## Background
Installers of rooftop solar plants need a three-pole DC surge protector for the combiner box. It clips onto a 35 mm rail and is wired across the string, to plus, earth and minus. It idles for years and then has to lead lightning surges to earth. Surge elements age, leak and heat up, so a worn one must not become a fire.

The maker moulds plastics and stamps metal for electrical fittings. Its moulds take at most three side cores. Assembly is by hand at benches.

## Goals
- Stand 1000 V DC for good between any two wires.
- Carry 20 kA nominal and 40 kA at most (8/20 µs), and let through less than 4.5 kV at 20 kA.
- A worn pole disconnects itself and stays off, with 8 mm or more of air in the break. The string can feed 1 kA.
- Each pole shows from the front, without power, whether it works.
- With the string isolated, a spent pole is replaced by hand at 15 to 70 N, without touching the wires, and cannot go in upside down.
- The unit goes onto the rail by hand with under 100 N, comes off with a screwdriver, and does not slide down an upright rail.

## Constraints
- Rail EN 60715, 35 ± 0.3 by 7.5 mm, often screwed flat to a plate.
- DIN 43880: 18 mm per pole, shoulders 44 mm in front of the rail, nose 45 mm high.
- At most 105 mm high, 70 mm in front of the rail, and 400 g.
- Wires of 4 to 25 mm² rigid and up to 16 mm² flexible (IEC 60999).
- Air in the box up to 70 °C; a housing that does not feed a flame; IP20.
- Open live parts keep 8 mm in air and 14 mm over surfaces, to other poles and to the unit's outside.
- 100,000 a year, at a middle price.

# The design

## What the surge and the string demand
The 40 kA impulse carries about 40,000² × 14 µs = 22,000 A²s. That warms a 4.5 mm² copper lead by about 6 K and the same section of bronze by about 40 K, so thin stamped parts will do if no section falls much below 4 mm².

The slow failure is harder. An ageing element passes milliamperes and heats up long before any fuse notices.

On an upright rail the unit must hold its own weight, 3.9 N at the 400 g limit.

## Three elements in a Y, one to a pole
| Choice | Taken | Rejected, and why |
|---|---|---|
| Circuit | Y: each path crosses two discs of 560 V, 1120 V together | One 1000 V disc per pair of wires: about 8.9 mm thick instead of 5. With electrodes and resin it leaves 3.8 of the 15.2 mm inside a cartridge, less than the 4 mm trip spring |
| Disconnection | Low-melting solder, sprung strip and swinging shield | Fuse: one that passes 22,000 A²s ignores milliamperes. Strip alone: 7° over 28 mm opens only 3.4 mm |
| Housing | Two half shells per pole, riveted in a stack | One wide housing: each pole's cavities still need a seam to open them |
| Wire clamp | Cage that draws the wire against a strap | Screw on the wire: its 3.8 mm tip spreads flexible strands |
| Rail catches | Two sprung latches | One: 2 edges × 7 N × 0.2 = 2.8 N of friction, less than the weight |

If one disc shorts, its partner sees 1000 V on a 560 V rating, overheats and should trip. It cannot yet be relied on to break the array's current.

The bus bar is the star point. It joins the lower sockets of all three poles, and the upper sockets go to the terminals.

## Opening a DC circuit that heats slowly
A bronze strip, 0.5 × 9 mm, is pressed down about 3.2 mm and soldered to the disc's front electrode. The solder melts at 138 °C, 68 K above the hottest box. The strip pulls on the joint with about 5 N. A step in it holds the trip lever against a 3.2 N spring.

When the solder melts, the strip lifts and the lever swings 28° to its stop. Its 1.2 mm plate passes between strip and electrode and stays there. The way round its edge is about 5.5 + 1.2 + 5.5 = 12 mm.

The lever also carries the green flag, which covers the 8 × 4 mm window with 1 mm to spare above. Tripped, the flag's top lies about 16 mm below the opening and a red marker shows.

Resin covers the disc and lies 1.5 mm over the front electrode's plate. The solder pad stays bare.

## Plugging in one way up
Blades 1.2 mm thick and 8 mm wide enter clips whose jaws stand 0.2 mm apart, so each jaw spreads 0.5 mm. With about 25 to 38 N on each of four jaws and friction of 0.25 to 0.33, a cartridge pulls out at an estimated 25 to 50 N. No catch is needed. Blades 12 mm wide would end 10 mm behind the shoulders' face, 4 mm short of the 14 mm over surfaces; at 8 mm their front edges lie 14 mm behind it.

Keys on the cartridge run from 0.6 mm on one side of the middle to 2 mm on the other. Upside down, they meet a keyway only 0.9 mm wide on that side.

## Gripping 4 to 25 mm²
The cage opens 7.5 mm, enough for a stranded 25 mm² conductor of about 7 mm. An M5 screw at 3.5 N·m pulls with 3.5 / (0.2 × 0.005) = 3500 N. The strap fills the cage's width to 0.2 mm a side, and two ribs on it bite the wire. A shutter on the cage closes the space behind it as it moves forward, so a wire cannot slip in there.

## Getting onto a rail that lies on a plate
A fixed hook goes over the upper lip first. The lower lip must then start about 5 mm behind its final place to meet the latch's ramps: 5 in 35 mm, about 8° of tilt. The back therefore slopes 2.4 mm forward above the hook. That leaves 4.4 mm to the plate at 24 mm above the rail's edge, or 10°. A straight back would allow 5°.

Each latch reaches 1.9 mm behind the lip and clears it by 0.75 mm when pulled down 3.3 mm. The middle pole has the same seat, left empty, so that it shares the others' moulds.

## Pieces, materials and processes
| Pieces | Material | Process | What it asks of the shape |
|---|---|---|---|
| 6 shells from 4 moulds | PBT-GF30 V0 | injection moulded, drawn sideways | pockets open to the side, 0.5° of draft, 1.5 mm walls |
| Cartridge body, cover | PBT-GF30 V0 | injection moulded | three and two side cores |
| Lever, shutter, wire sleeve | PBT-GF30 V0 | injection moulded | thin, even sections |
| Window, marker | PC V0 | injection moulded | flat plates |
| Latch | steel DC01, zinc plated | progressive die | 0.8 mm, inside radius 0.4 |
| Cage | steel DC01, case hardened, zinc plated | progressive die, tapped | two layers give 5 mm of thread |
| Strap, blade | brass C260, tinned | progressive die | one thickness each |
| Bus bar, electrodes | copper ETP, tinned | progressive die | flat or simply bent |
| Clip, strip | phosphor bronze, tinned | multi-slide | inside radius twice the thickness |
| Latch and trip springs | spring steel, zinc plated | coiled | 0.5 and 0.35 mm wire |
| Potting | cast epoxy | poured | body lies on its side |

At 100,000 a year these dies and moulds should pay, and no piece needs machining beyond the cage's drilled and tapped hole.

Bought: varistor discs 34 × 34 × 5, solder preforms 9 × 3 × 0.3, M5 × 14 screws (ISO 7045), and brass tubular rivets 2.5 × 0.3 × 54 (DIN 7340).

## From disc to finished stack
1. Weld the rear electrode to the lower blade and the strip to the upper one. Solder both electrodes to the disc, lay it in the body and pour the resin.
2. Fit window, marker, solder and lever, then the upper blade with its strip. Solder the strip down, hook on the spring and snap on the cover.
3. Weld the clips to straps and bus bar. Thread each strap through its cage and add screw and shutter.
4. Close the shells on each terminal, with epoxy glue on the seam above it, and glue the sleeve onto the wire mouth. On the outer poles lay the latch on 7 mm low, push it up, pinch its two lugs and squeeze the spring in through its slot.
5. Stack the poles on the bus bar, set four rivets and plug in the cartridges.

## Verdict on each target
The model below still lacks a stronger arm or softer stop for the lever, catches for the latches, ribs beside the blades, an arc chute or longer break and, unless the buyer accepts isolation instead, shutters over the keyways. The test with the fuses, the lever and all that keeps live metal from the outside hold up its release.

| Target | Verdict |
|---|---|
| 1000 V DC for good | met by rating: 2 × 560 = 1120 V |
| 20 and 40 kA | to be tested; smallest section is the clip's tab, 5 × 0.8 = 4 mm² |
| Under 4.5 kV | to be tested; estimate 3.8 kV |
| Break of 8 mm | missed: the way round the shield is 12 mm, but the arm that holds it there may break at its stop |
| Breaking up to 1 kA DC | missed: there is no arc chute, and a 12 mm arc burns on far less than 1000 V. The leaflet asks for a 1000 V DC fuse ahead in plus and in minus, which passes 22,000 A²s and clears 1 kA; the shield must still break what it lets pass, and for that an arc chute or a longer way round the shield must be designed |
| State visible without power | missed: window and flag fit, but the same arm carries the flag |
| Cartridge 15 to 70 N, one way up | keying met; force to be tested, estimate 25 to 50 N |
| Onto the rail under 100 N | to be tested; estimate 40 to 84 N for both latches |
| Off with a screwdriver | missed: each latch clears the lip by 0.75 mm on a 35 mm rail and 0.45 on 35.3, but neither stays open by itself; a catch that holds each one down, so that one screwdriver frees both, has to be worked out |
| No sliding | met by calculation: on a 34.7 mm rail, 4 × 6.2 × 0.2 = 5.0 N against 3.9 |
| DIN 43880 | met: 54 wide, shoulders at 44, nose 44.8 high |
| 105 high, 70 in front, 400 g | met: 101.3 mm with the sleeves on the wire mouths, 62.1 mm, 360 g |
| Wires 4 to 25 mm² | opening met, 7.5 mm; grip to be tested |
| 70 °C and flame | V0 plastics; creep of the solder joint to be tested |
| IP20 | met: the widest mouth is 10.2 mm, with metal 15.7 mm down |
| 8 and 14 mm to other poles | met, 16.8 mm from blade to blade |
| 8 and 14 mm to the outside | missed in several places |
| Three side cores | met |
| Middle price | not costed |

The main misses are the blade, 8.2 mm over surfaces from the cartridge's flank; the clamp screw's head, 8 mm down its hole; and the sockets and bus bar, 1.7 mm behind the bay's wall when a cartridge is out. An 18 mm module with central blades leaves little more. They are finger-safe only, so cartridges are changed with the string isolated, and it stays so until the new one is in. That does not close the sockets' miss: either shutters over the keyways must be found room for, or the buyer must say whether isolation is enough.

A wire stripped 12 mm is bare up to 3.7 mm below the shells' rim, and the terminal's metal begins 5.4 mm below it. A seamless sleeve on each wire mouth therefore stands 14 − 3.7 = 10.3 mm higher, which makes the unit 101.3 mm high. The sleeves' feet and the shells' seam above the terminal are glued without gaps, a bond still to be proved; until it is, the wire mouths count as missed too. Ribs beside the blades must add 14 − 8.2 = 5.8 mm over surfaces; room for them has to be worked out. The shoulders must stay at 44 mm, so a question to the buyer: will 8 mm do at the screw's head?

Two parts work hard. The cage's floor sees an estimated 720 MPa, which only its hardened case could carry; how deep the case must go is still to be calculated, and the cage then tried at 3.5 N·m. The lever meets its stop with 36 mJ, an estimated 165 MPa or more in the arm's fillet, above what this plastic stands for long. It happens once in a cartridge's life, and a trip test must prove it. This plastic breaks at about 130 MPa, and lower when hot, so the arm first needs a thicker root or a softer stop. Room for either has to be worked out: the red marker lies 0.4 mm above the arm, and the trip spring 0.2 mm beside the lever.

design.py (build123d, millimetres) builds the pieces and their assembly, and ends with product, the parts list, where each made piece names the folder of its shop programs. Its other words: bodies: what moves as one, the first standing still; joins: how the copies of a body hold; joints: a tree, each at 0 in the pose drawn; after: joints that move first; holds_by: the pair that keeps a setting, or hand, or load; flexible: thin and springy; stops: copies that meet at the end of a range; couples: gears, screws, belts and cables; springs: their two ends; order: each copy with the way it comes from, and how far; show: about six seconds of the product at work; stands: false if it is held, hung or bolted down; mounted: what a wall, door or bench holds; set: formed after fitting; comes_out: pulls right out; flexes: a piece that bends as the hinge; yearly: how many are made in a year; spec: the ratings, loads, sizes and flows of such a product; tools: tool points with their payload. Part 1 of 2:

FILE: design.py
"""Three-pole DC surge protector for a 35 mm rail: a riveted base and three plug-in varistor cartridges in a Y circuit."""

from math import atan2, cos, degrees, hypot, radians, sin, tan

from build123d import *


# Base. x runs across a pole from its middle, y forward from the face of the rail.
PITCH = 18
POLES = (-PITCH, 0, PITCH)
HALF = PITCH / 2
HEIGHT = 90
MIDDLE = HEIGHT / 2
WALL = 1.5
RIB = 1.2
DRAFT = 0.5
PLAY = 0.2
FIT = 0.1
INSIDE = HALF - WALL
BACK = -5.5
SHOULDER = 44  # DIN 43880
CORNER_R, ROOT_R = 2.5, 0.5
BAY_FLOOR, BAY_HALF = 8.8, 22.6
LEAN = 2.4  # the back slopes forward above the hook, so that the unit tilts 10 degrees on a rail that is screwed to a plate
BEVEL_Y, BEVEL_Z = LEAN - 2, 86.8
NOTCH_HALF = 6.2
NOTCH_STEPS = ((LEAN - 3, 87.7), (LEAN - 1.6, 88.4))
GUARD_Y, GUARD_H, GUARD_R = (LEAN - 1.3, 5), 1, 0.7
SEAM_STEP, SEAM_Z, SEAM_GAP = 3, (2, 77.2), 0.15
GATE_X, GATE_Z, GATE_D, GATE_DEPTH = 4.7, (34.4, 54.1), 1.4, 0.18

# Foot for the top-hat rail EN 60715, 35 x 7.5
RECESS = 35.4
RECESS_LOW, RECESS_HIGH = MIDDLE - RECESS / 2, MIDDLE + RECESS / 2
RAIL_SLOT, HOOK_MOUTH = 1.2, 1.7
HOOK_TIP, HOOK_LAND, HOOK_RAMP = RECESS_HIGH - 1.8, -2.6, 64.7

# Latch seat
SEAT_HALF, SEAT_TOP = 7.8, -4
SEAT_SLIT = 0.5
CHANNEL_HALF, CHANNEL_Z = 2.7, (7, 25.6)
SEAT_RIB_X = 4.5
CROSS_RIB_Z = (18.2, 19.3)
PAD_Z = (3.8, 12.2)
FLANGE_Y = (-2.9, -2)
POCKET_TOP = 25
HEEL_HALF, HEEL_TOP, HEEL_Z = 6.5, -4.6, (3.3, 5)
SEAT_HOLLOWS = ((CHANNEL_Z, CHANNEL_HALF), ((HEEL_Z[0] - FIT, HEEL_Z[1]), SEAT_RIB_X))

# Latch
LATCH_T, LATCH_R = 0.8, 0.4
LATCH_HALF, LATCH_Z, LATCH_SAG = 8.8, (4.5, 26.8), 0.35
LATCH_EDGE = -2.2
NOSE_TIP = 30.7
NOSE_RAMP = 40  # degrees from the way onto the rail
SKID_Y, SKID_Z = -0.15, (POCKET_TOP + LATCH_T, RECESS_LOW + 1)  # keeps the latch from cocking; the spring presses its top on the rail's edge
LIP_L, LIP_X = 2.4, 6.7
LATCH_FITTING = POCKET_TOP - CROSS_RIB_Z[0] + PLAY  # so far down, the lips pass the gaps of the seat
LIP_Z = (PAD_Z[0] - PLAY + LATCH_FITTING - LIP_L, POCKET_TOP - LIP_L)
LATCH_STROKE = 3.3
LUG_Z, LUG_W, LUG_L, LUG_TURN = PAD_Z[1] + LATCH_STROKE, 1.6, 2, 45
OPENING_HALF, OPENING_Z = 6, (17.1, 24.7)  # its reliefs reach the start of the tab's bend
TAB_HALF, TAB_Z, TAB_SHOULDER = 4.6, 18.3, SEAT_TOP - PLAY
TONGUE_HALF, TONGUE_END = 2.4, -0.4
SLOT_W, SLOT_Z = 4.6, (9.5, 16.3)  # ends one thickness short of the tab's bend
EYE_HALF, EYE_Z = 5.8, 0.2
EYE_HOLE_HALF, EYE_HOLE_Z = 3.4, (1.7, 4.2)
EYE_ARCH_HALF, EYE_ARCH_Z = 1.8, 5.8
LATCH_SPRING_D, LATCH_SPRING_WIRE, LATCH_SPRING_Y = 4, 0.5, -2.3
LATCH_SPRING_L = TAB_Z - LATCH_T - CHANNEL_Z[0]

# Rivets DIN 7340
RIVET_D, RIVET_WALL, RIVET_HEAD, RIVET_L = 2.5, 0.3, 3.8, 54
RIVET_AT = ((5, 3.4), (40.6, 3.4), (1.5, 69), (40.6, 86.6))
RIVET_HOLE, RIVET_SINK_D, RIVET_SINK = 3, 4.8, 0.8
RIVET_GRIP = len(POLES) * PITCH - 2 * RIVET_SINK
BOSS_D, SPIGOT_D, SPIGOT_L = 6.8, 4.8, 6.8

# Sockets and bus bar
SOCKET_Z = 27.3  # above and below the middle
CLIP_T, CLIP_R, CLIP_W = 0.8, 1.6, 6
CLIP_FOOT, CLIP_TAB, CLIP_LEAN = 5, 8, 34
CLIP_GAP, CLIP_MOUTH, CLIP_FLARE = 0.2, 2.6, 30
CLIP_ROOM_X, CLIP_ROOM_Y = 5.2, 29.5
JIG_HOLE = 1.6
KEYWAY_HALF, KEYWAY_Y, KEYWAY_LEAD = 0.9, 21.3, 0.8
EAR_HALF = 6.8
BUS_HALF, TOOTH_HALF = PITCH + EAR_HALF, 3.5
BUS_Z = (MIDDLE - SOCKET_Z - CLIP_W / 2, MIDDLE - SOCKET_Z + CLIP_W / 2)
TOOTH_Z = BUS_Z[0] - CLIP_TAB

# Terminal for 4 to 25 mm2 rigid or 16 mm2 flexible, stripped 12 (IEC 60999)
TERMINAL_Z = 80
STRAP_T, STRAP_Y = 1.5, 15.5
STRAP_FRONT = STRAP_Y + STRAP_T
TAB_FRONT = STRAP_FRONT + CLIP_T
BITE_L, BITE_W, BITE_H, BITE_PITCH = 5, 1.9, 0.5, 5.4
CAGE_T, CAGE_R, CAGE_L, CAGE_HALF = 2.5, 1.3, 9, INSIDE - 0.3
CAGE_TRAVEL = 7.5
CAGE_FLOOR = STRAP_Y - BITE_H - CAGE_TRAVEL
CAGE_BACK = CAGE_FLOOR - CAGE_T
CAGE_ROOF, CAGE_LAP = TAB_FRONT + 0.3, 0.04
CAGE_FRONT = CAGE_ROOF + 2 * CAGE_T + CAGE_LAP
CAGE_TOP = TERMINAL_Z + CAGE_L / 2
SHUTTER_T, SHUTTER_TAIL, SHUTTER_LUG = 0.9, 8, 1.5
CAGE_Z = (CAGE_TOP - CAGE_L - PLAY, CAGE_TOP + SHUTTER_T + PLAY)
STRAP_HALF, HORN_X, STRAP_TOP = CAGE_HALF - CAGE_T - PLAY, 2.3, CAGE_Z[1] + 1
MOUTH_Y, FUNNEL_D, FUNNEL_DEPTH = CAGE_FLOOR + CAGE_TRAVEL / 2, 10, 2.5
SLEEVE_H, SLEEVE_T = 10.3, 1.1  # a wire is bare up to 3.7 below the shells' rim, and 14 over surfaces are due
GUIDE_X = EAR_HALF + PLAY
SCREW_D, SCREW_PITCH, SCREW_L, SCREW_HEAD_D, SCREW_HEAD_H = 5, 0.8, 14, 9.5, 3.7
HEAD_PLAY = 0.5
HEAD_WALL = TAB_FRONT + SCREW_L + SCREW_HEAD_H + HEAD_PLAY
DRIVER_D = 6.6

# Cartridge, z from its middle
CART_HALF, CART_TOP = HALF - PLAY, BAY_HALF - PLAY  # nose 45 high, DIN 43880
CART_FRONT, CART_BULGE = 62.1, 2
CART_WALL, FRONT_WALL, CART_FLOOR = 2, 1.3, 1.2
CART_INSIDE, CART_CEILING = CART_HALF - CART_FLOOR, CART_TOP - CART_WALL
CART_PULL = SHOULDER - BAY_FLOOR + 1
LEDGE, SKIRT_T, SKIRT_END = -0.6, 0.9, 57.5
GRIP_Y, GRIP_R = (52.5, 54.2, 55.9, 57.6), 0.4
KEY_X, KEY_Y, KEY_NOSE, KEY_H = 2, (35, SHOULDER), 3, 4
DECK = -1.1  # top of the partition, on which the lever rides
PARTITION_Y = 50.6
RESIN_TOP = 0.1
SNAP_Y, SNAP_W, SNAP_BARB, SNAP_X = (16, 50), 3, 0.4, (-3.6, -1.9)
VIEW_Z, VIEW_W, VIEW_H = 9.5, 8, 4
PANE_T, PANE_H, PANE_Y = 1, 7, 58.9
MARKER_T, MARKER_H, MARKER_Y = 1, 5.2, 52.3
GROOVE_WALL = 0.9

# Varistor, electrodes and blades
DISC, DISC_T, DISC_R, DISC_Y = 34, 5, 3, 32.7
DISC_PLAY = 0.4
FOIL_T, FOIL_R = 0.5, 0.5
PLATE, PLATE_R, PLATE_HOLE = 22, 1.5, 8
DISC_X = CART_INSIDE - FOIL_T - DISC_T
BLADE_T, BLADE_R, BLADE_Y, BLADE_W, BLADE_TIP = 1.2, 1, 26, 8, 29.9  # the front edge lies 14 behind the shoulders' face
LEG_W, LEG_X, LEG_Z = 28, (2.1, 7.1), 18.9
LEG_RIB_Y = (19, 30)
JOINT_W = 9
JOINT_Y = 37.5  # strip and rear lead lap 7 of their 9 over the blades' legs
JOINT_X, JOINT_Z = -0.6, (-9.8, -6.8)
LEAD_ROOT, LEAD_RELIEF, LEAD_TIP = JOINT_Z[1] + 2 * FOIL_R + FOIL_T, 1, 3
SOLDER_T = 0.3

# Disconnector
PIVOT_Y, PIVOT_D, PIVOT_BOSS_D, HUB_D = 13.5, 2.4, 3.6, 4.8
TRIP = 28
LEVER_T, LEVER_X = 1.2, DECK - FIT
LEVER_FACE = LEVER_X - LEVER_T
SHIELD_Z, SHIELD_Y = (-5, 17.8), 52.4
ARM_Z, ARM_Y, ARM_R = (2.3, 6.5), (51.6, 53.8), 0.8  # the arm carries the flag and strikes the stop
GUSSET_TIP = (55.4, 12)
FLAG_R, FLAG_T, FLAG_TOP, FLAG_HALF = 43.1, 1, 12.5, 5
STRIP_T, STRIP_R, STRIP_X, STRIP_STEP, STRIP_LIFT = 0.5, 1, -3.5, 75, 7
POST_D, BUTTRESS_W = 2.4, 2.8
PEG_Y, PEG_Z, ANCHOR_Y = 47.5, 15, 49.8
ANCHOR_Z = (ARM_Z[0] - POST_D / 2) / cos(radians(TRIP)) - (ANCHOR_Y - PIVOT_Y) * tan(radians(TRIP))  # the anchor is the lever's stop
TRIP_SPRING_D, TRIP_SPRING_WIRE, TRIP_SPRING_X = 4, 0.35, -4.6
HOOK_REACH = POST_D / 2 + TRIP_SPRING_WIRE + FIT / 2
TRIP_SPRING_L = hypot(PEG_Z - ANCHOR_Z, PEG_Y - ANCHOR_Y) + 2 * HOOK_REACH
TRIP_SPRING_LEAN = degrees(atan2(ANCHOR_Y - PEG_Y, PEG_Z - ANCHOR_Z))
KEEPER_Z, KEEPER_H = (ANCHOR_Z + 2.5, -6), 0.8

UPRIGHT = (Align.CENTER, Align.CENTER, Align.MIN)


def span(u0, u1, v0, v1, r=0, mode=Mode.ADD):
    """A rectangle between two pairs of sizes."""
    with Locations(((u0 + u1) / 2, (v0 + v1) / 2)):
        if r:
            RectangleRounded(abs(u1 - u0), abs(v1 - v0), r, mode=mode)
        else:
            Rectangle(abs(u1 - u0), abs(v1 - v0), mode=mode)


def outline(corners, mode=Mode.ADD):
    """A polygon; a third number at a corner is its radius."""
    face = Face(Wire.make_polygon([corner[:2] for corner in corners]))
    for u, v, r in [corner for corner in corners if len(corner) == 3]:
        face = face.fillet_2d(r, [face.vertices().sort_by_distance((u, v))[0]])
    add(face, mode=mode)


def mirrored(half):
    """The corners of an outline that is symmetric about u = 0."""
    return half + [(-u, *rest) for u, *rest in reversed(half)]


def bent(points, t, r):
    """The section of a strip of thickness t along its middle line, with inside radius r."""
    with BuildLine() as middle:
        FilletPolyline(*points, radius=r + t / 2)
    trace(middle.line, t)


def side(x):
    """The plane of a sketch in y and z."""
    return Plane.YZ.offset(x)


def rear(y):
    """The plane of a sketch in x and z; it extrudes toward the rail."""
    return Plane.XZ.offset(-y)


def extrude_drafted(amount, mode=Mode.ADD):
    """Extrudes a side sketch along x, the way that the piece's mould opens, narrowing by the draft."""
    for prism in extrude(amount=amount, dir=(1, 0, 0), mode=Mode.PRIVATE).solids():
        ends = prism.faces().filter_by(Plane.YZ).sort_by(Axis.X)
        root = Plane(ends[0 if amount > 0 else -1].center(), z_dir=(amount, 0, 0))
        add(prism.draft(prism.faces() - ends, root, DRAFT), mode=mode)


BAY_LOW, BAY_HIGH = MIDDLE - BAY_HALF, MIDDLE + BAY_HALF
SHELL_OUTSIDE = [
    (0, 0), (SHOULDER, 0, CORNER_R), (SHOULDER, BAY_LOW), (BAY_FLOOR, BAY_LOW), (BAY_FLOOR, BAY_HIGH), (SHOULDER, BAY_HIGH),
    (SHOULDER, HEIGHT, CORNER_R), (BEVEL_Y, HEIGHT), (BACK + LEAN, BEVEL_Z), (BACK, HOOK_RAMP, CORNER_R), (HOOK_LAND, HOOK_TIP),
    (-HOOK_MOUTH, HOOK_TIP), (-RAIL_SLOT, RECESS_HIGH), (0, RECESS_HIGH)]
REAR_BOSS_Y, FRONT_BOSS_Y = RIVET_AT[0][0] + BOSS_D / 2, RIVET_AT[1][0] - BOSS_D / 2
SHELL_INSIDE = [(y, z, *(r or [1])) for y, z, *r in (
    (WALL, BOSS_D), (REAR_BOSS_Y, BOSS_D, BOSS_D / 2), (REAR_BOSS_Y, WALL), (FRONT_BOSS_Y, WALL), (FRONT_BOSS_Y, BOSS_D, BOSS_D / 2),
    (SHOULDER - WALL, BOSS_D), (SHOULDER - WALL, BAY_LOW - WALL), (BAY_FLOOR - WALL, BAY_LOW - WALL),
    (BAY_FLOOR - WALL, BAY_HIGH + WALL), (SHOULDER - WALL, BAY_HIGH + WALL), (SHOULDER - WALL, HEIGHT - BOSS_D),
    (HEAD_WALL + PLAY, HEIGHT - BOSS_D, PLAY * 3), (HEAD_WALL + PLAY, HEIGHT - WALL), (LEAN, HEIGHT - WALL),
    (BEVEL_Y, NOTCH_STEPS[0][1] - WALL), (BACK + LEAN + WALL, NOTCH_STEPS[0][1] - WALL), (BACK + WALL, RECESS_HIGH + WALL), (WALL, RECESS_HIGH + WALL))]


def sketch_notch(mode=Mode.ADD):
    for y, z in NOTCH_STEPS:
        span(BACK - 1, y, z, HEIGHT + 1, mode=mode)


def sketch_seam(gap):
    """Where the seam leaves the middle of the pole: along the back wall and in the notch."""
    span(-gap / 3, WALL + gap, SEAM_Z[0] - gap, MIDDLE)
    span(BACK - 1, WALL + gap, MIDDLE, SEAM_Z[1] + gap)
    span(BACK - 1, LEAN + gap, NOTCH_STEPS[0][1], HEIGHT + 1)


def sketch_corner(gap):
    """The corner beside the screw's head, where the left shell reaches over into the right one."""
    span(HEAD_WALL + PLAY - gap, SHOULDER + 3, HEIGHT - BOSS_D - gap, HEIGHT + 3, 0.6)


def make_shell(right, end):
    """Half of one pole of the base. An end shell has no window for the bus bar."""
    tower, bus_foot, ledge = BAY_HIGH + WALL, TOOTH_Z - PLAY, CAGE_Z[0] - RIB
    groove = (STRAP_Y - FIT, STRAP_FRONT + FIT)
    with BuildPart() as shell:
        with BuildSketch(side(0)):
            outline(SHELL_OUTSIDE)
        extrude_drafted(HALF)
        chamfer(shell.faces().sort_by(Axis.X)[-1].edges(), PLAY)
        with BuildSketch(side(0)):
            outline(SHELL_INSIDE)
        extrude_drafted(INSIDE, Mode.SUBTRACT)
        fillet(shell.faces().filter_by(Plane.YZ).sort_by(Axis.X)[1].edges(), ROOT_R)
        with BuildSketch(side(0)):
            sketch_notch()
        extrude_drafted(NOTCH_HALF, Mode.SUBTRACT)
        with Locations(*[(GATE_X, 0, z) for z in GATE_Z]):
            Cone(GATE_D / 2, GATE_D / 4, GATE_DEPTH, rotation=(-90, 0, 0), align=UPRIGHT, mode=Mode.SUBTRACT)

        # latch seat: spine, end wall, cross rib, flange, pad with the stop under it, and heel
        with BuildSketch(side(SEAT_SLIT / 2)):
            span(SEAT_TOP, WALL / 2, HEEL_Z[1], RECESS_LOW)
        extrude_drafted(SEAT_RIB_X - SEAT_SLIT / 2)
        with BuildSketch(side(SEAT_RIB_X)):
            span(SEAT_TOP, WALL / 2, CHANNEL_Z[1], RECESS_LOW)
            span(SEAT_TOP, FLANGE_Y[1], *CROSS_RIB_Z)
            span(*FLANGE_Y, CROSS_RIB_Z[1], CHANNEL_Z[1])
            span(FLANGE_Y[1], WALL / 2, POCKET_TOP, CHANNEL_Z[1])
            span(SEAT_TOP, FLANGE_Y[1], *PAD_Z)
            span(FLANGE_Y[1], WALL / 2, PAD_Z[1] - RIB, PAD_Z[1])
        extrude(amount=SEAT_HALF - SEAT_RIB_X)
        with BuildSketch(side(SEAT_SLIT / 2)):
            span(HEEL_TOP, WALL / 2, HEEL_Z[0], CHANNEL_Z[0])
        extrude_drafted(HEEL_HALF - SEAT_SLIT / 2)

        # stepped seam
        if right:
            with BuildSketch(side(0)):
                sketch_seam(0)
                outline(SHELL_OUTSIDE, Mode.INTERSECT)
                outline(SHELL_INSIDE, Mode.SUBTRACT)
                sketch_notch(Mode.SUBTRACT)
            extrude(amount=-SEAM_STEP)
        else:
            with BuildSketch(side(0)):
                sketch_seam(SEAM_GAP)
            extrude(amount=SEAM_STEP + SEAM_GAP, mode=Mode.SUBTRACT)

        # spring channel, and the hollow of the heel
        for z, x in SEAT_HOLLOWS:
            with BuildSketch(side(-SEAM_STEP)):
                span(BACK, FIT, *z)
            extrude_drafted(SEAM_STEP + x, Mode.SUBTRACT)

        # walls round the cage, the screw's head and the wire mouth, and the slot for the bus bar's tooth
        with BuildSketch(side(INSIDE)):
            span(MOUTH_Y, HEAD_WALL + RIB, CAGE_Z[1], CAGE_Z[1] + RIB)
            span(GUARD_Y[1], MOUTH_Y + NOTCH_HALF + 1, CAGE_Z[1], HEIGHT - 1)
            span(CAGE_BACK - RIB, CAGE_BACK, ledge, CAGE_TOP - SHUTTER_LUG - PLAY)
            span(CAGE_BACK, groove[0], ledge, CAGE_Z[0])
            span(groove[0] - RIB, groove[0], tower - 1, ledge)
            span(HEAD_WALL, HEAD_WALL + RIB, tower - 1, CAGE_Z[1])
            span(HEAD_WALL, SHOULDER - 1, TERMINAL_Z - WALL / 2, TERMINAL_Z + WALL / 2)  # backs the head when the screw is undone hard
            span(groove[0] - RIB, groove[0], bus_foot, BAY_LOW - 1)
            span(groove[0] - RIB, TAB_FRONT + FIT + RIB, bus_foot - RIB, bus_foot)
            span(TAB_FRONT + FIT, TAB_FRONT + FIT + RIB, bus_foot, BUS_Z[0] - PLAY)
        extrude_drafted(-INSIDE)

        # groove for the strap's ears, and end stops for them and the bus bar
        with BuildSketch(side(INSIDE)):
            for z in (MIDDLE + SOCKET_Z, MIDDLE - SOCKET_Z):
                span(groove[0] - 1, groove[1] + 1, z - RIB / 2, z + RIB / 2)
        extrude(amount=GUIDE_X - INSIDE)
        with BuildSketch(side(INSIDE)):
            span(groove[0] - 1, HEAD_WALL + 1, ledge, CAGE_Z[0])
            span(groove[1], groove[1] + RIB, tower - 1, ledge)
        extrude_drafted(CLIP_ROOM_X - INSIDE)

        # guard, which laps over the seam and runs on as a collar round the wire mouth
        with BuildSketch(side(0)):
            span(GUARD_Y[0] if right else GUARD_Y[1] + SEAM_GAP, MOUTH_Y + NOTCH_HALF, HEIGHT - PLAY, HEIGHT + GUARD_H + FIT)
        extrude_drafted(NOTCH_HALF)
        if right:
            with BuildSketch(side(0)):
                span(*GUARD_Y, HEIGHT + SEAM_GAP, HEIGHT + GUARD_H + FIT)
            extrude_drafted(-NOTCH_HALF)
        tips = shell.edges().filter_by(Axis.Y).filter_by(lambda e: e.center().Z > HEIGHT + GUARD_H / 2 and abs(e.center().X) > 1)
        fillet(tips, GUARD_R)

        # the upper bosses part off the middle, and all have long spigots: 14 of creepage from live metal to a rivet
        with BuildSketch(side(INSIDE)):
            with Locations(RIVET_AT[2]):
                Circle(BOSS_D / 2)
        extrude_drafted(-INSIDE + SEAM_STEP * (1 if right else -1))
        if right:
            with BuildSketch(side(0)):
                sketch_corner(SEAM_GAP)
            extrude(amount=SEAM_STEP, mode=Mode.SUBTRACT)
        else:
            with BuildSketch(side(0)):
                sketch_corner(0)
                outline(SHELL_OUTSIDE, Mode.INTERSECT)
            extrude(amount=-SEAM_STEP)

        # wire funnel and the flat seat of its sleeve, strap seat, driver holes and the keyways of the bay
        with BuildSketch(rear(MOUTH_Y)):
            step = HEIGHT + GUARD_H - FUNNEL_DEPTH
            outline([(0, CAGE_TOP), (CAGE_TRAVEL / 2, CAGE_TOP), (CAGE_TRAVEL / 2, step - (FUNNEL_D - CAGE_TRAVEL) / 2), (FUNNEL_D / 2, step),
                     (FUNNEL_D / 2, HEIGHT + GUARD_H), (PITCH, HEIGHT + GUARD_H), (PITCH, HEIGHT + 2), (0, HEIGHT + 2)])
        revolve(axis=Axis((0, MOUTH_Y, 0), (0, 0, 1)), mode=Mode.SUBTRACT)
        with BuildSketch(side(HALF)):  # cores out the block round the funnel
            span(GUARD_Y[1] + RIB, MOUTH_Y + NOTCH_HALF, CAGE_Z[1] + WALL, HEIGHT - WALL, ROOT_R)
        extrude_drafted(FUNNEL_D / 2 + RIB - HALF, Mode.SUBTRACT)
        with BuildSketch(side(0)):
            span(*groove, CAGE_TOP, STRAP_TOP + FIT)
        extrude_drafted(STRAP_HALF + PLAY, Mode.SUBTRACT)
        with BuildSketch(rear(HEAD_WALL - 1)):
            with Locations((0, TERMINAL_Z)):
                Circle(DRIVER_D / 2)
        extrude(amount=HEAD_WALL - SHOULDER - 2, mode=Mode.SUBTRACT)
        with BuildSketch(Plane.XY.offset(MIDDLE)):
            x = KEY_X + PLAY if right else KEYWAY_HALF
            outline([(0, KEYWAY_Y), (KEYWAY_HALF, KEYWAY_Y), (KEYWAY_HALF, KEY_Y[0] - 1), (x, KEY_Y[0] + KEY_NOSE - 1), (x, SHOULDER - KEYWAY_LEAD),
                     (x + 2 * KEYWAY_LEAD, SHOULDER + KEYWAY_LEAD), (0, SHOULDER + KEYWAY_LEAD)])
        extrude(amount=BLADE_TIP + PLAY, both=True, mode=Mode.SUBTRACT)
        if not end:
            with BuildSketch(side(GUIDE_X)):
                span(groove[0], TAB_FRONT + FIT, bus_foot, BUS_Z[1] + FIT)
                span(groove[1], CLIP_ROOM_Y, BUS_Z[0] - PLAY, BUS_Z[1] + FIT)
            extrude(amount=HALF - GUIDE_X, mode=Mode.SUBTRACT)

        # spigots and their sockets; collars on the right flank enter the next pole's sinks and line the poles up
        with BuildSketch(side(SEAM_STEP if right else -SEAM_STEP)):
            with Locations(*RIVET_AT):
                Circle((SPIGOT_D if right else SPIGOT_D + PLAY) / 2)
        if right:
            extrude_drafted(-SEAM_STEP - SPIGOT_L)
        else:
            extrude_drafted(SEAM_STEP + SPIGOT_L + PLAY, Mode.SUBTRACT)
        collar = right and not end
        with BuildSketch(side(HALF)):
            with Locations(*RIVET_AT):
                Circle((RIVET_SINK_D - FIT * collar) / 2)
        if collar:
            extrude_drafted(RIVET_SINK - FIT)
        else:
            extrude_drafted(-RIVET_SINK, Mode.SUBTRACT)
        with BuildSketch(side(-SPIGOT_L)):
            with Locations(*RIVET_AT):
                Circle(RIVET_HOLE / 2)
        extrude_drafted(SPIGOT_L + HALF + RIVET_SINK, Mode.SUBTRACT)
    return shell.part if right else shell.part.mirror(Plane.YZ)


def make_rivet():
    """Bought with one flange; the other end is flared after fitting."""
    r, end = RIVET_D / 2 - RIVET_WALL / 2, RIVET_GRIP / 2 + RIVET_WALL / 2
    with BuildPart() as rivet:
        with BuildSketch():
            bent([(-end, RIVET_HEAD / 2), (-end, r), (end, r), (end, RIVET_HEAD / 2)], RIVET_WALL, FIT)
        revolve(axis=Axis.X)
    return rivet.part


LATCH_BEND = LATCH_T + LATCH_R
WEB_HALF, BEND_Y = LATCH_HALF - LATCH_BEND, BACK + LATCH_BEND
NOSE_ROOT = NOSE_TIP + (BEND_Y + RAIL_SLOT) * tan(radians(NOSE_RAMP))
LATCH_NOSE = [
    (BEND_Y, SKID_Z[0]), (SKID_Y, SKID_Z[0], LATCH_R), (SKID_Y, SKID_Z[1], LATCH_R), (-RAIL_SLOT, SKID_Z[1]),
    (-RAIL_SLOT, NOSE_TIP, LATCH_R), (BEND_Y, NOSE_ROOT)]
LATCH_EYE = mirrored([(EYE_HALF, EYE_Z, 0.8), (EYE_HALF, LATCH_Z[0], 0.5), (WEB_HALF, LATCH_Z[0]), (WEB_HALF, LATCH_Z[0] + 1)])
LATCH_BROW = [(0, LATCH_Z[1] - LATCH_SAG, 40), *mirrored([(WEB_HALF, LATCH_Z[1]), (WEB_HALF, NOSE_TIP)])]
LATCH_SLOT = mirrored([(SLOT_W / 2, SLOT_Z[0], SLOT_W / 2 - FIT), (SLOT_W / 2, SLOT_Z[1], 0.8)])
LATCH_EYE_HOLE = mirrored([
    (EYE_HOLE_HALF, EYE_HOLE_Z[0], 0.5), (EYE_HOLE_HALF, EYE_HOLE_Z[1], 0.5), (EYE_ARCH_HALF, EYE_HOLE_Z[1], 0.4), (EYE_ARCH_HALF - 0.5, EYE_ARCH_Z, 1.5)])


def make_latch(pinched=True):
    """Laid on below its stroke and pushed up, so that its four lips run under the seat's flanges. Two lugs, pinched in then, end the stroke."""
    web, wall = BACK + LATCH_T / 2, LATCH_HALF - LATCH_T / 2
    lip_y = LATCH_EDGE + LATCH_BEND - LATCH_T / 2
    with BuildPart() as latch:
        with BuildSketch(Plane.XY.offset(LATCH_Z[0])):
            bent([(-wall, LATCH_EDGE), (-wall, web), (wall, web), (wall, LATCH_EDGE)], LATCH_T, LATCH_R)
        extrude(amount=NOSE_ROOT - LATCH_Z[0])
        for s in (-1, 1):  # the ramps of the noses run out round the bends
            for turn in (0, 30, 60, 90):
                z, out = LATCH_Z[1] + (NOSE_ROOT - LATCH_Z[1]) * turn / 90, Vector(0, -1).rotate(Axis.Z, s * turn)
                with BuildSketch(Plane((s * WEB_HALF, BEND_Y, z), x_dir=out, y_dir=(0, 0, 1))):
                    span(LATCH_R / 2, 2 * LATCH_BEND, 0, 2)
            loft(mode=Mode.SUBTRACT)
        with BuildSketch(side(-LATCH_HALF), side(LATCH_HALF - LATCH_T)):
            outline(LATCH_NOSE)
        extrude(amount=LATCH_T, dir=(1, 0, 0))
        with BuildSketch(*[Plane.XY.offset(z) for z in LIP_Z]):  # lips
            for s in (-1, 1):
                bent([(s * wall, LATCH_EDGE - 1), (s * wall, lip_y), (s * LIP_X, lip_y)], LATCH_T, LATCH_R)
        extrude(amount=LIP_L, dir=(0, 0, 1))
        with BuildSketch(Plane.XY.offset(LUG_Z)):  # lugs
            with BuildLine():
                if pinched:
                    root = JernArc((wall, LATCH_EDGE), (0, 1), LATCH_R + LATCH_T / 2, LUG_TURN)
                    PolarLine(root @ 1, LUG_L - root.length, direction=root % 1)
                else:
                    PolarLine((wall, LATCH_EDGE), LUG_L, 90)
            trace(line_width=LATCH_T)
            mirror(about=Plane.YZ)
        extrude(amount=LUG_W, dir=(0, 0, 1))
        with BuildSketch(rear(BACK + LATCH_T)):
            outline(LATCH_EYE)
        extrude(amount=LATCH_T, dir=(0, -1, 0))
        with BuildSketch(rear(BACK + LATCH_T)):
            span(-OPENING_HALF, OPENING_HALF, *OPENING_Z, LATCH_R)
            for corners in (LATCH_SLOT, LATCH_EYE_HOLE, LATCH_BROW):
                outline(corners)
        extrude(amount=LATCH_T, mode=Mode.SUBTRACT)

        # spring tab: its shoulders ride on the ribs, its tongue runs in the channel
        with BuildSketch(side(0)):
            bent([(web, OPENING_Z[0] - PLAY), (web, TAB_Z - LATCH_T / 2), (TAB_SHOULDER, TAB_Z - LATCH_T / 2)], LATCH_T, LATCH_R)
        extrude(amount=TAB_HALF, both=True)
        with BuildSketch(Plane.XY.offset(TAB_Z)):
            outline(mirrored([(TONGUE_HALF, TAB_SHOULDER), (TONGUE_HALF, TONGUE_END, 0.8)]))
        extrude(amount=-LATCH_T)
    return latch.part


def make_spring(d, wire, length):
    with BuildPart() as spring:
        with BuildSketch():
            Circle(d / 2)
            Circle(d / 2 - wire, mode=Mode.SUBTRACT)
        extrude(amount=length)
    return spring.part


def make_latch_spring():
    return make_spring(LATCH_SPRING_D, LATCH_SPRING_WIRE, LATCH_SPRING_L)


def make_trip_spring():
    """An extension spring whose loops hang on the lever's peg and the body's anchor."""
    with BuildPart() as spring:
        add(make_spring(TRIP_SPRING_D, TRIP_SPRING_WIRE, TRIP_SPRING_L))
        with BuildSketch(rear(0)):
            with Locations((0, HOOK_REACH), (0, TRIP_SPRING_L - HOOK_REACH)):
                Circle(HOOK_REACH - TRIP_SPRING_WIRE)
        extrude(amount=TRIP_SPRING_D, both=True, mode=Mode.SUBTRACT)
    return spring.part


CAGE_SIDE, CAGE_FLAT = CAGE_HALF - CAGE_T / 2, CAGE_HALF - CAGE_T - CAGE_R
CAGE_PATH = [
    (CAGE_FLAT, CAGE_ROOF + CAGE_T / 2), (-CAGE_SIDE, CAGE_ROOF + CAGE_T / 2), (-CAGE_SIDE, CAGE_BACK + CAGE_T / 2),
    (CAGE_SIDE, CAGE_BACK + CAGE_T / 2), (CAGE_SIDE, CAGE_FRONT - CAGE_T / 2), (-CAGE_HALF + CAGE_T, CAGE_FRONT - CAGE_T / 2)]


def make_cage():
    """A folded, case-hardened loop whose ends overlap and are tapped M5 together, 5 deep."""
    with BuildPart() as cage:
        with BuildSketch():
            bent(CAGE_PATH, CAGE_T, CAGE_R)
        extrude(amount=CAGE_L / 2, both=True)
        with BuildSketch(rear(CAGE_FRONT)):
            Circle(SCREW_D / 2)
        extrude(amount=CAGE_FRONT - CAGE_ROOF, mode=Mode.SUBTRACT)
    return cage.part


def make_shutter():
    """Sits on the cage's mouth; its tail shuts the way behind the cage as that rises."""
    with BuildPart() as shutter:
        with BuildSketch(Plane.XY.offset(CAGE_TOP)):
            span(-CAGE_HALF, CAGE_HALF, CAGE_FLOOR - SHUTTER_TAIL, CAGE_FRONT + SHUTTER_T, 0.5)
            span(CAGE_T - CAGE_HALF, CAGE_HALF - CAGE_T, CAGE_FLOOR, CAGE_ROOF, 0.5, Mode.SUBTRACT)
        extrude(amount=SHUTTER_T)
        with BuildSketch(Plane.XY.offset(CAGE_TOP)):  # lugs, behind the floor and before the roof
            span(-CAGE_FLAT, CAGE_FLAT, CAGE_BACK - SHUTTER_T, CAGE_BACK)
            span(-CAGE_FLAT, CAGE_FLAT, CAGE_FRONT, CAGE_FRONT + SHUTTER_T)
        extrude(amount=-SHUTTER_LUG)
    return shutter.part


def make_sleeve():
    """Glued onto the wire mouth, across the shells' seam. It keeps the bare wire 14 over surfaces from the outside."""
    with BuildPart() as sleeve:
        with BuildSketch(Plane.XY.offset(HEIGHT + GUARD_H)):
            span(-NOTCH_HALF, NOTCH_HALF, GUARD_Y[0], MOUTH_Y + NOTCH_HALF, ROOT_R)
        extrude(amount=SLEEVE_T)
        with Locations((0, MOUTH_Y, HEIGHT + GUARD_H)):
            Cone(FUNNEL_D / 2 + SLEEVE_T, FUNNEL_D / 2 + SLEEVE_T - FIT, SLEEVE_H, align=UPRIGHT)
            Cone(FUNNEL_D / 2, FUNNEL_D / 2 + FIT, SLEEVE_H, align=UPRIGHT, mode=Mode.SUBTRACT)
    return sleeve.part


def make_screw():
    """ISO 7045 M5 x 14, class 8.8, zinc plated."""
    with BuildPart() as screw:
        Cylinder(SCREW_D / 2, SCREW_L, align=(Align.CENTER, Align.CENTER, Align.MAX))
        chamfer(screw.edges().sort_by(Axis.Z)[0], 0.6)
        Cylinder(SCREW_HEAD_D / 2, SCREW_HEAD_H, align=UPRIGHT)
        fillet(screw.edges().sort_by(Axis.Z)[-1], 2)
        with BuildSketch(Plane.XY.offset(SCREW_HEAD_H)):
            Rectangle(4.9, 1)
            Rectangle(1, 4.9)
        extrude(amount=-2.6, mode=Mode.SUBTRACT)
    return screw.part


EAR_Z = (MIDDLE + SOCKET_Z - CLIP_W / 2, CAGE_Z[0] - RIB - FIT)
STRAP_OUTLINE = mirrored([
    (EAR_HALF, EAR_Z[0], 0.8), (EAR_HALF, EAR_Z[1], 0.8), (STRAP_HALF, EAR_Z[1], 0.3), (STRAP_HALF, STRAP_TOP, 0.8),
    (HORN_X, STRAP_TOP, 0.4), (HORN_X, CAGE_Z[1], 0.4)])
BITES = [(0, TERMINAL_Z + s * BITE_PITCH / 2) for s in (-1, 1)]
BUS_OUTLINE = [
    (BUS_HALF, BUS_Z[0], 0.8), (BUS_HALF, BUS_Z[1], 0.8), (-BUS_HALF, BUS_Z[1], 0.8), (-BUS_HALF, BUS_Z[0], 0.8),
    *[(x + s * TOOTH_HALF, z, 0.8) for x in POLES for s, z in ((-1, BUS_Z[0]), (-1, TOOTH_Z), (1, TOOTH_Z), (1, BUS_Z[0]))]]
STRAP_HOLES, BUS_HOLES = [(0, MIDDLE + SOCKET_Z)], [(x, MIDDLE - SOCKET_Z) for x in POLES]


def make_flat_bar(corners, holes):
    """A pin of the welding jig passes through each hole and that of the clip."""
    with BuildPart() as bar:
        with BuildSketch(rear(STRAP_FRONT)):
            outline(corners)
            with Locations(*holes):
                Circle(JIG_HOLE / 2, mode=Mode.SUBTRACT)
        extrude(amount=STRAP_T, dir=(0, -1, 0))
    return bar.part


def make_strap():
    """Fills the cage's width; two embossed ribs on its back bite the wire."""
    with BuildPart() as strap:
        add(make_flat_bar(STRAP_OUTLINE, STRAP_HOLES))
        for y, mode in ((STRAP_Y, Mode.ADD), (STRAP_FRONT, Mode.SUBTRACT)):
            with BuildSketch(rear(y)):
                with Locations(*BITES):
                    Rectangle(BITE_L + 2 * BITE_H, BITE_W + 2 * BITE_H)
            extrude(amount=BITE_H, taper=45, mode=mode)
    return strap.part


def make_bus_bar():
    """The star point of the three cartridges, with a tooth for each clip's tab."""
    return make_flat_bar(BUS_OUTLINE, BUS_HOLES)


CLIP_BEND, CLIP_TURN = CLIP_R + CLIP_T / 2, radians(CLIP_LEAN + CLIP_FLARE) / 2
CLIP_HALF = CLIP_FOOT / 2 + CLIP_BEND * tan(radians(90 + CLIP_LEAN) / 2)
CLIP_NECK = (CLIP_GAP + CLIP_T) / 2 + CLIP_BEND * (1 - cos(radians(CLIP_LEAN) - CLIP_TURN) / cos(CLIP_TURN))
CLIP_THROAT = (CLIP_NECK, CLIP_T / 2 + (CLIP_HALF - CLIP_NECK) / tan(radians(CLIP_LEAN)))
CLIP_TIP = (CLIP_THROAT[0] + CLIP_MOUTH * sin(radians(CLIP_FLARE)), CLIP_THROAT[1] + CLIP_MOUTH * cos(radians(CLIP_FLARE)))
CLIP_PATH = mirrored([(-u, v) for u, v in (CLIP_TIP, CLIP_THROAT, (CLIP_HALF, CLIP_T / 2))])


def make_clip():
    """Drawn free: the blade spreads each jaw by 0.5. It is welded by the tab, which stands clear of the jaws."""
    with BuildPart() as clip:
        with BuildSketch():
            bent(CLIP_PATH, CLIP_T, CLIP_R)
        extrude(amount=CLIP_W / 2, both=True)
        with BuildSketch(rear(CLIP_T)):
            span(-CLIP_FOOT / 2, CLIP_FOOT / 2, 0, CLIP_W / 2 + CLIP_TAB)
        extrude(amount=CLIP_T)
        with BuildSketch(rear(CLIP_T)):
            Circle(JIG_HOLE / 2)
        extrude(amount=CLIP_T, mode=Mode.SUBTRACT)
    return clip.part


def sketch_cartridge(inset=0, front_inset=0, mode=Mode.ADD):
    """The side of a cartridge, or a line that lies so far inside it."""
    top, front = CART_TOP - inset, CART_FRONT - front_inset
    with BuildLine(mode=Mode.PRIVATE) as edge:
        Polyline((front - CART_BULGE, top), (BAY_FLOOR + inset, top), (BAY_FLOOR + inset, -top), (front - CART_BULGE, -top))
        ThreePointArc((front - CART_BULGE, -top), (front, 0), (front - CART_BULGE, top))
    face = Face(edge.wire())
    add(face.fillet_2d(0.5 if inset else 1, face.vertices()), mode=mode)


def sketch_skirt(more=0):
    """The band along the top, the back and the bottom in which the cover laps over the body."""
    span(BAY_FLOOR - 1, SKIRT_END + more, -CART_TOP - 1, CART_TOP + 1)
    span(BAY_FLOOR + SKIRT_T + more, CART_FRONT, SKIRT_T + more - CART_TOP, CART_TOP - SKIRT_T - more, 0.5, Mode.SUBTRACT)


def sketch_groove(y, t, h):
    """The room for a plate that slides in behind the window."""
    span(y - FIT, y + t + FIT, VIEW_Z - h / 2 - FIT, VIEW_Z + h / 2 + FIT, mode=Mode.SUBTRACT)


def sketch_view():
    span(-VIEW_W / 2, VIEW_W / 2, VIEW_Z - VIEW_H / 2, VIEW_Z + VIEW_H / 2, 0.5)


def sketch_snap_eyes():
    for y in SNAP_Y:
        span(SNAP_X[0] - PLAY, SNAP_X[1] + FIT, y - SNAP_W / 2 - PLAY, y + SNAP_W / 2 + PLAY)


LIP_TOP = CART_TOP - SKIRT_T - FIT
SNAP_BARB_SECTION = [
    (SNAP_X[0], LIP_TOP - FIT), (SNAP_X[1] - 0.4, LIP_TOP + SNAP_BARB), (SNAP_X[1], LIP_TOP + SNAP_BARB), (SNAP_X[1], LIP_TOP - FIT)]


def make_cartridge_body():
    """A tray with a pocket for the varistor and a chamber for the flag. Its wall rises inside the cover's skirt."""
    with BuildPart() as body:
        with BuildSketch(side(LEDGE)):
            sketch_cartridge()
            with Locations(*[(y, s * (CART_TOP + FIT)) for y in GRIP_Y for s in (-1, 1)]):  # finger grips
                Circle(GRIP_R, mode=Mode.SUBTRACT)
        extrude_drafted(CART_HALF - LEDGE)
        with BuildSketch(mode=Mode.PRIVATE) as skirt:
            sketch_skirt(FIT)
        with BuildSketch(side(LEDGE)):
            sketch_cartridge()
            add(skirt.sketch, mode=Mode.SUBTRACT)
        extrude_drafted(-CART_INSIDE - LEDGE)
        with BuildSketch():  # keys, off the middle so that the cartridge fits one way up only
            outline([(LEDGE, KEY_Y[0]), (BLADE_T / 2, KEY_Y[0]), (KEY_X, KEY_Y[0] + KEY_NOSE), (KEY_X, KEY_Y[1]), (LEDGE, KEY_Y[1])])
        extrude(amount=CART_TOP + KEY_H, both=True)
        with BuildSketch(side(-CART_INSIDE)):
            sketch_cartridge(CART_WALL, FRONT_WALL)
        extrude_drafted(2 * CART_INSIDE, Mode.SUBTRACT)
        for y in SNAP_Y:
            with BuildSketch(rear(y)):
                outline(SNAP_BARB_SECTION)
                mirror(about=Plane.XZ)
            extrude(amount=SNAP_W / 2, both=True)

        # partition, pivot boss, the marker's holder, and the dam that keeps the resin from the upper blade's seat, up to the deck
        with BuildSketch(side(CART_INSIDE)):
            span(PARTITION_Y, PARTITION_Y + RIB, -LIP_TOP + 0.5, LIP_TOP - 0.5)
            span(BAY_FLOOR + 1.5, PARTITION_Y, DISC / 2 + DISC_PLAY, LEG_Z - STRIP_T)
            span(BAY_FLOOR + 1.5, PIVOT_Y, -RIB / 2, RIB / 2)
            with Locations((PIVOT_Y, 0)):
                Circle(PIVOT_BOSS_D / 2)
            span(PARTITION_Y, MARKER_Y + MARKER_T + FIT + GROOVE_WALL, VIEW_Z - MARKER_H / 2 - 1, VIEW_Z + MARKER_H / 2 + 1)
            span(MARKER_Y, FLAG_R + PIVOT_Y, VIEW_Z - VIEW_H / 2, VIEW_Z + VIEW_H / 2, mode=Mode.SUBTRACT)
            sketch_groove(MARKER_Y, MARKER_T, MARKER_H)
        extrude_drafted(DECK - CART_INSIDE)

        # ribs that centre the varistor, slit for the blades' legs
        with BuildSketch(side(CART_INSIDE)):
            for y in LEG_RIB_Y:
                span(y - RIB / 2, y + RIB / 2, DISC / 2 + DISC_PLAY, LIP_TOP - 0.5)
            span(BAY_FLOOR, PARTITION_Y, LEG_Z, LEG_Z + BLADE_T, mode=Mode.SUBTRACT)
            mirror(about=Plane.XZ)
        extrude(amount=LEG_X[0] - CART_INSIDE, dir=(1, 0, 0))

        # pivot pin, spring anchor with a buttress that backs it where the lever strikes, and the window's holder
        with BuildSketch(side(DECK)):
            with Locations((PIVOT_Y, 0)):
                Circle(PIVOT_D / 2)
        extrude_drafted(-DECK - CART_INSIDE)
        with BuildSketch(side(CART_INSIDE)):
            with Locations((ANCHOR_Y, ANCHOR_Z)):
                Circle(POST_D / 2 + FIT * 0.8)
        extrude_drafted(-2 * CART_INSIDE)
        with BuildSketch(side(CART_INSIDE)):
            span(ANCHOR_Y - BUTTRESS_W / 2, ANCHOR_Y + BUTTRESS_W / 2, -LIP_TOP + 0.5, ANCHOR_Z)
        extrude_drafted(LEVER_FACE - FIT - CART_INSIDE)
        with BuildSketch(side(CART_INSIDE)):
            span(PANE_Y - GROOVE_WALL - FIT, CART_FRONT - FRONT_WALL + FIT, VIEW_Z - PANE_H / 2 - 1.2, VIEW_Z + PANE_H / 2 + 1.2)
            span(FLAG_R + PIVOT_Y, PANE_Y, VIEW_Z - MARKER_H / 2, VIEW_Z + MARKER_H / 2, mode=Mode.SUBTRACT)
            sketch_groove(PANE_Y, PANE_T, PANE_H)
        extrude_drafted(-2 * CART_INSIDE)

        # window opening, and the blades' slots, whose sills follow the bends
        with BuildSketch(rear(PANE_Y + PANE_T / 2)):
            sketch_view()
        extrude(amount=PANE_Y - CART_FRONT, mode=Mode.SUBTRACT)
        with BuildSketch(side(-CART_INSIDE)):
            span(BLADE_Y - BLADE_W / 2 - FIT, BLADE_Y + BLADE_W / 2 + FIT, LEG_Z, CART_TOP + 1)
            mirror(about=Plane.XZ)
        extrude_drafted(CART_INSIDE + BLADE_T / 2, Mode.SUBTRACT)
        with BuildSketch(rear(BLADE_Y)):
            bent(BLADE_PATH, BLADE_T, BLADE_R)
            span(0, CART_HALF, LEG_Z + BLADE_T, CART_TOP, mode=Mode.INTERSECT)
            mirror(about=Plane.XZ)
        extrude(amount=BLADE_W / 2, both=True, mode=Mode.SUBTRACT)
    return body.part


def make_cartridge_cover():
    """A cap: its skirt laps 7 over the body's wall, so the flank has no seam, and it holds the blades down."""
    with BuildPart() as cover:
        with BuildSketch(side(LEDGE - FIT)):
            sketch_cartridge()
        extrude_drafted(-CART_HALF - LEDGE + FIT)
        with BuildSketch(mode=Mode.PRIVATE) as skirt:
            sketch_skirt()
        with BuildSketch(side(LEDGE - FIT)):
            span(BAY_FLOOR, CART_FRONT + 1, -CART_TOP - 1, CART_TOP + 1)
            add(skirt.sketch, mode=Mode.SUBTRACT)
        extrude_drafted(-CART_INSIDE - LEDGE + FIT, Mode.SUBTRACT)
        with BuildSketch():
            sketch_snap_eyes()
        extrude(amount=CART_TOP + 1, both=True, mode=Mode.SUBTRACT)
        with BuildSketch(side(-CART_INSIDE)):  # keeps the spring's loops down on their posts
            span(ANCHOR_Y - RIB / 2, ANCHOR_Y + RIB / 2, *KEEPER_Z)
        extrude_drafted(KEEPER_H)
    return cover.part


def make_plate(t, h):
    with BuildPart() as plate:
        with BuildSketch(rear(0)):
            RectangleRounded(2 * CART_INSIDE - PLAY, h, 0.5)
        extrude(amount=-t)
    return plate.part


def make_window():
    return make_plate(PANE_T, PANE_H)


def make_marker():
    """Seen through the window once the flag has dropped."""
    return make_plate(MARKER_T, MARKER_H)


def make_varistor():
    """Silvered on both faces."""
    with BuildPart() as disc:
        with BuildSketch(side(DISC_X)):
            with Locations((DISC_Y, 0)):
                RectangleRounded(DISC, DISC, DISC_R)
        extrude(amount=DISC_T)
    return disc.part


def sketch_electrode():
    with Locations((DISC_Y, 0)):
        RectangleRounded(PLATE, PLATE, PLATE_R)
        Circle(PLATE_HOLE / 2, mode=Mode.SUBTRACT)  # lets the flux out


REAR_LEAD_X, REAR_LEAD_Z = CART_INSIDE - FOIL_T / 2, FOIL_T / 2 - LEG_Z
REAR_LEAD_PATH = [(REAR_LEAD_X, PLATE_R - PLATE / 2), (REAR_LEAD_X, REAR_LEAD_Z), (LEAD_TIP, REAR_LEAD_Z)]


def make_rear_electrode():
    """Its lead passes behind the disc and is welded to the lower blade's leg; all of it lies in the resin."""
    with BuildPart() as electrode:
        with BuildSketch(side(CART_INSIDE)):
            sketch_electrode()
        extrude(amount=-FOIL_T)
        with BuildSketch(rear(JOINT_Y)):
            bent(REAR_LEAD_PATH, FOIL_T, FOIL_R)
        extrude(amount=JOINT_W / 2, both=True)
    return electrode.part


LEAD_X, LEAD_STEP = (DISC_X - FOIL_T / 2, JOINT_X + FOIL_T / 2), (LEAD_ROOT + JOINT_Z[1]) / 2
LEAD_PATH = [(LEAD_X[0], LEAD_ROOT + LEAD_RELIEF), (LEAD_X[0], LEAD_STEP), (LEAD_X[1], LEAD_STEP), (LEAD_X[1], JOINT_Z[0])]


def make_front_electrode():
    """Its short lead steps up through the resin, and brings the disc's heat to the fusible joint."""
    with BuildPart() as electrode:
        with BuildSketch(side(DISC_X)):
            sketch_electrode()
            span(JOINT_Y - JOINT_W / 2 - LEAD_RELIEF, DISC_Y + PLATE, -PLATE, LEAD_ROOT + PLAY, mode=Mode.SUBTRACT)
        extrude(amount=-FOIL_T)
        with BuildSketch(rear(JOINT_Y)):
            bent(LEAD_PATH, FOIL_T, FOIL_R)
        extrude(amount=JOINT_W / 2, both=True)
    return electrode.part


def make_potting():
    """Fills the pocket, 1.5 over the front electrode, and holds the lower blade."""
    with BuildPart() as resin:
        with BuildSketch(side(RESIN_TOP)):
            span(BAY_FLOOR + CART_WALL, PARTITION_Y + RIB / 2, -CART_CEILING, LEG_Z - 1)
        extrude(amount=CART_INSIDE - RESIN_TOP)
        lower_blade = Pos(0, BLADE_Y, 0) * Rot(180, 0, 0) * make_blade()
        add([make_cartridge_body(), make_varistor(), make_rear_electrode(), make_front_electrode(), lower_blade], mode=Mode.SUBTRACT)
    return resin.part.solids().sort_by(SortBy.VOLUME)[-1]


def make_solder():
    with BuildPart() as solder:
        with BuildSketch(side(JOINT_X)):
            span(JOINT_Y - JOINT_W / 2, JOINT_Y + JOINT_W / 2, *JOINT_Z, 0.5)
        extrude(amount=-SOLDER_T)
    return solder.part


BLADE_PATH = [(LEG_X[1], LEG_Z + BLADE_T / 2), (0, LEG_Z + BLADE_T / 2), (0, BLADE_TIP)]


def make_blade():
    """Its wide leg sits snugly in slits along the cartridge's wall, and the cover shuts it in."""
    with BuildPart() as blade:
        with BuildSketch(rear(0)):
            bent(BLADE_PATH, BLADE_T, BLADE_R)
        extrude(amount=BLADE_W / 2, both=True)
        fillet(blade.edges().filter_by(Axis.X).group_by(Axis.Z)[-1], 1)
        with BuildSketch(Plane.XY.offset(LEG_Z)):
            span(*LEG_X, -LEG_W / 2, LEG_W / 2, 0.8)
        extrude(amount=BLADE_T)
    return blade.part


STRIP_ROOT, STRIP_FOOT = LEG_Z - STRIP_T / 2, JOINT_X - SOLDER_T - STRIP_T / 2


def strip_step(x):
    """A point of the step in the strip's middle line; the lever's edge bears on this step."""
    return x, SHIELD_Z[0] - STRIP_T / 2 / sin(radians(STRIP_STEP)) - (x - LEVER_FACE) / tan(radians(STRIP_STEP))


STRIP_PATH = [(LEG_X[1], STRIP_ROOT), (STRIP_X, STRIP_ROOT), strip_step(STRIP_X), strip_step(STRIP_FOOT), (STRIP_FOOT, JOINT_Z[0])]


def make_strip():
    """A leaf spring, welded to the upper blade's leg. It bridges the lever, and its foot is pressed down and soldered."""
    with BuildPart() as strip:
        with BuildSketch(rear(JOINT_Y)):
            bent(STRIP_PATH, STRIP_T, STRIP_R)
        extrude(amount=JOINT_W / 2, both=True)
    return strip.part


def sketch_flag():
    with Locations((PIVOT_Y, 0)):
        Circle(FLAG_R + FLAG_T)
        Circle(FLAG_R, mode=Mode.SUBTRACT)
    span(PEG_Y, CART_FRONT, ARM_Z[0], FLAG_TOP, mode=Mode.INTERSECT)

def make_lever():
    """Carries the green flag. Once the strip has let go, its plate swings between strip and electrode as an arc shield."""
    tip = PIVOT_Y + FLAG_R + FLAG_T / 2
    with BuildPart() as lever:
        with BuildSketch(side(LEVER_X)):
            outline([
                (PIVOT_Y, -2), (20, SHIELD_Z[0], 3), (46, SHIELD_Z[0], 2), (SHIELD_Y, -2, 2), (SHIELD_Y, ARM_Z[0], POST_D / 2), (tip, ARM_Z[0]),
                GUSSET_TIP, (ARM_Y[1], ARM_Z[1], ARM_R), (ARM_Y[0], ARM_Z[1], ARM_R),
                (PEG_Y + 1, SHIELD_Z[1], 2), (36, SHIELD_Z[1], 5), (26, 13, 5), (PIVOT_Y, 2)])
        extrude(amount=-LEVER_T, dir=(1, 0, 0))
        with BuildSketch(side(LEVER_X)):  # hub and spring peg
            with Locations((PIVOT_Y, 0)):
                Circle(HUB_D / 2)
            with Locations((PEG_Y, PEG_Z)):
                Circle(POST_D / 2 + FIT / 2)
        extrude_drafted(PLAY - CART_INSIDE - LEVER_X)
        for reach in (FLAG_HALF, -FLAG_HALF):
            with BuildSketch(side(LEVER_X)):
                sketch_flag()
            extrude_drafted(reach - LEVER_X)
        with Locations(side(LEVER_X)):
            with Locations((PIVOT_Y, 0)):
                Hole((PIVOT_D + PLAY) / 2)
    return lever.part


TRIP_SPRING_PLACE = Pos(TRIP_SPRING_X, ANCHOR_Y, ANCHOR_Z) * Rot(TRIP_SPRING_LEAN, 0, 0) * Pos(0, 0, -HOOK_REACH) * Rot(0, 0, 90)
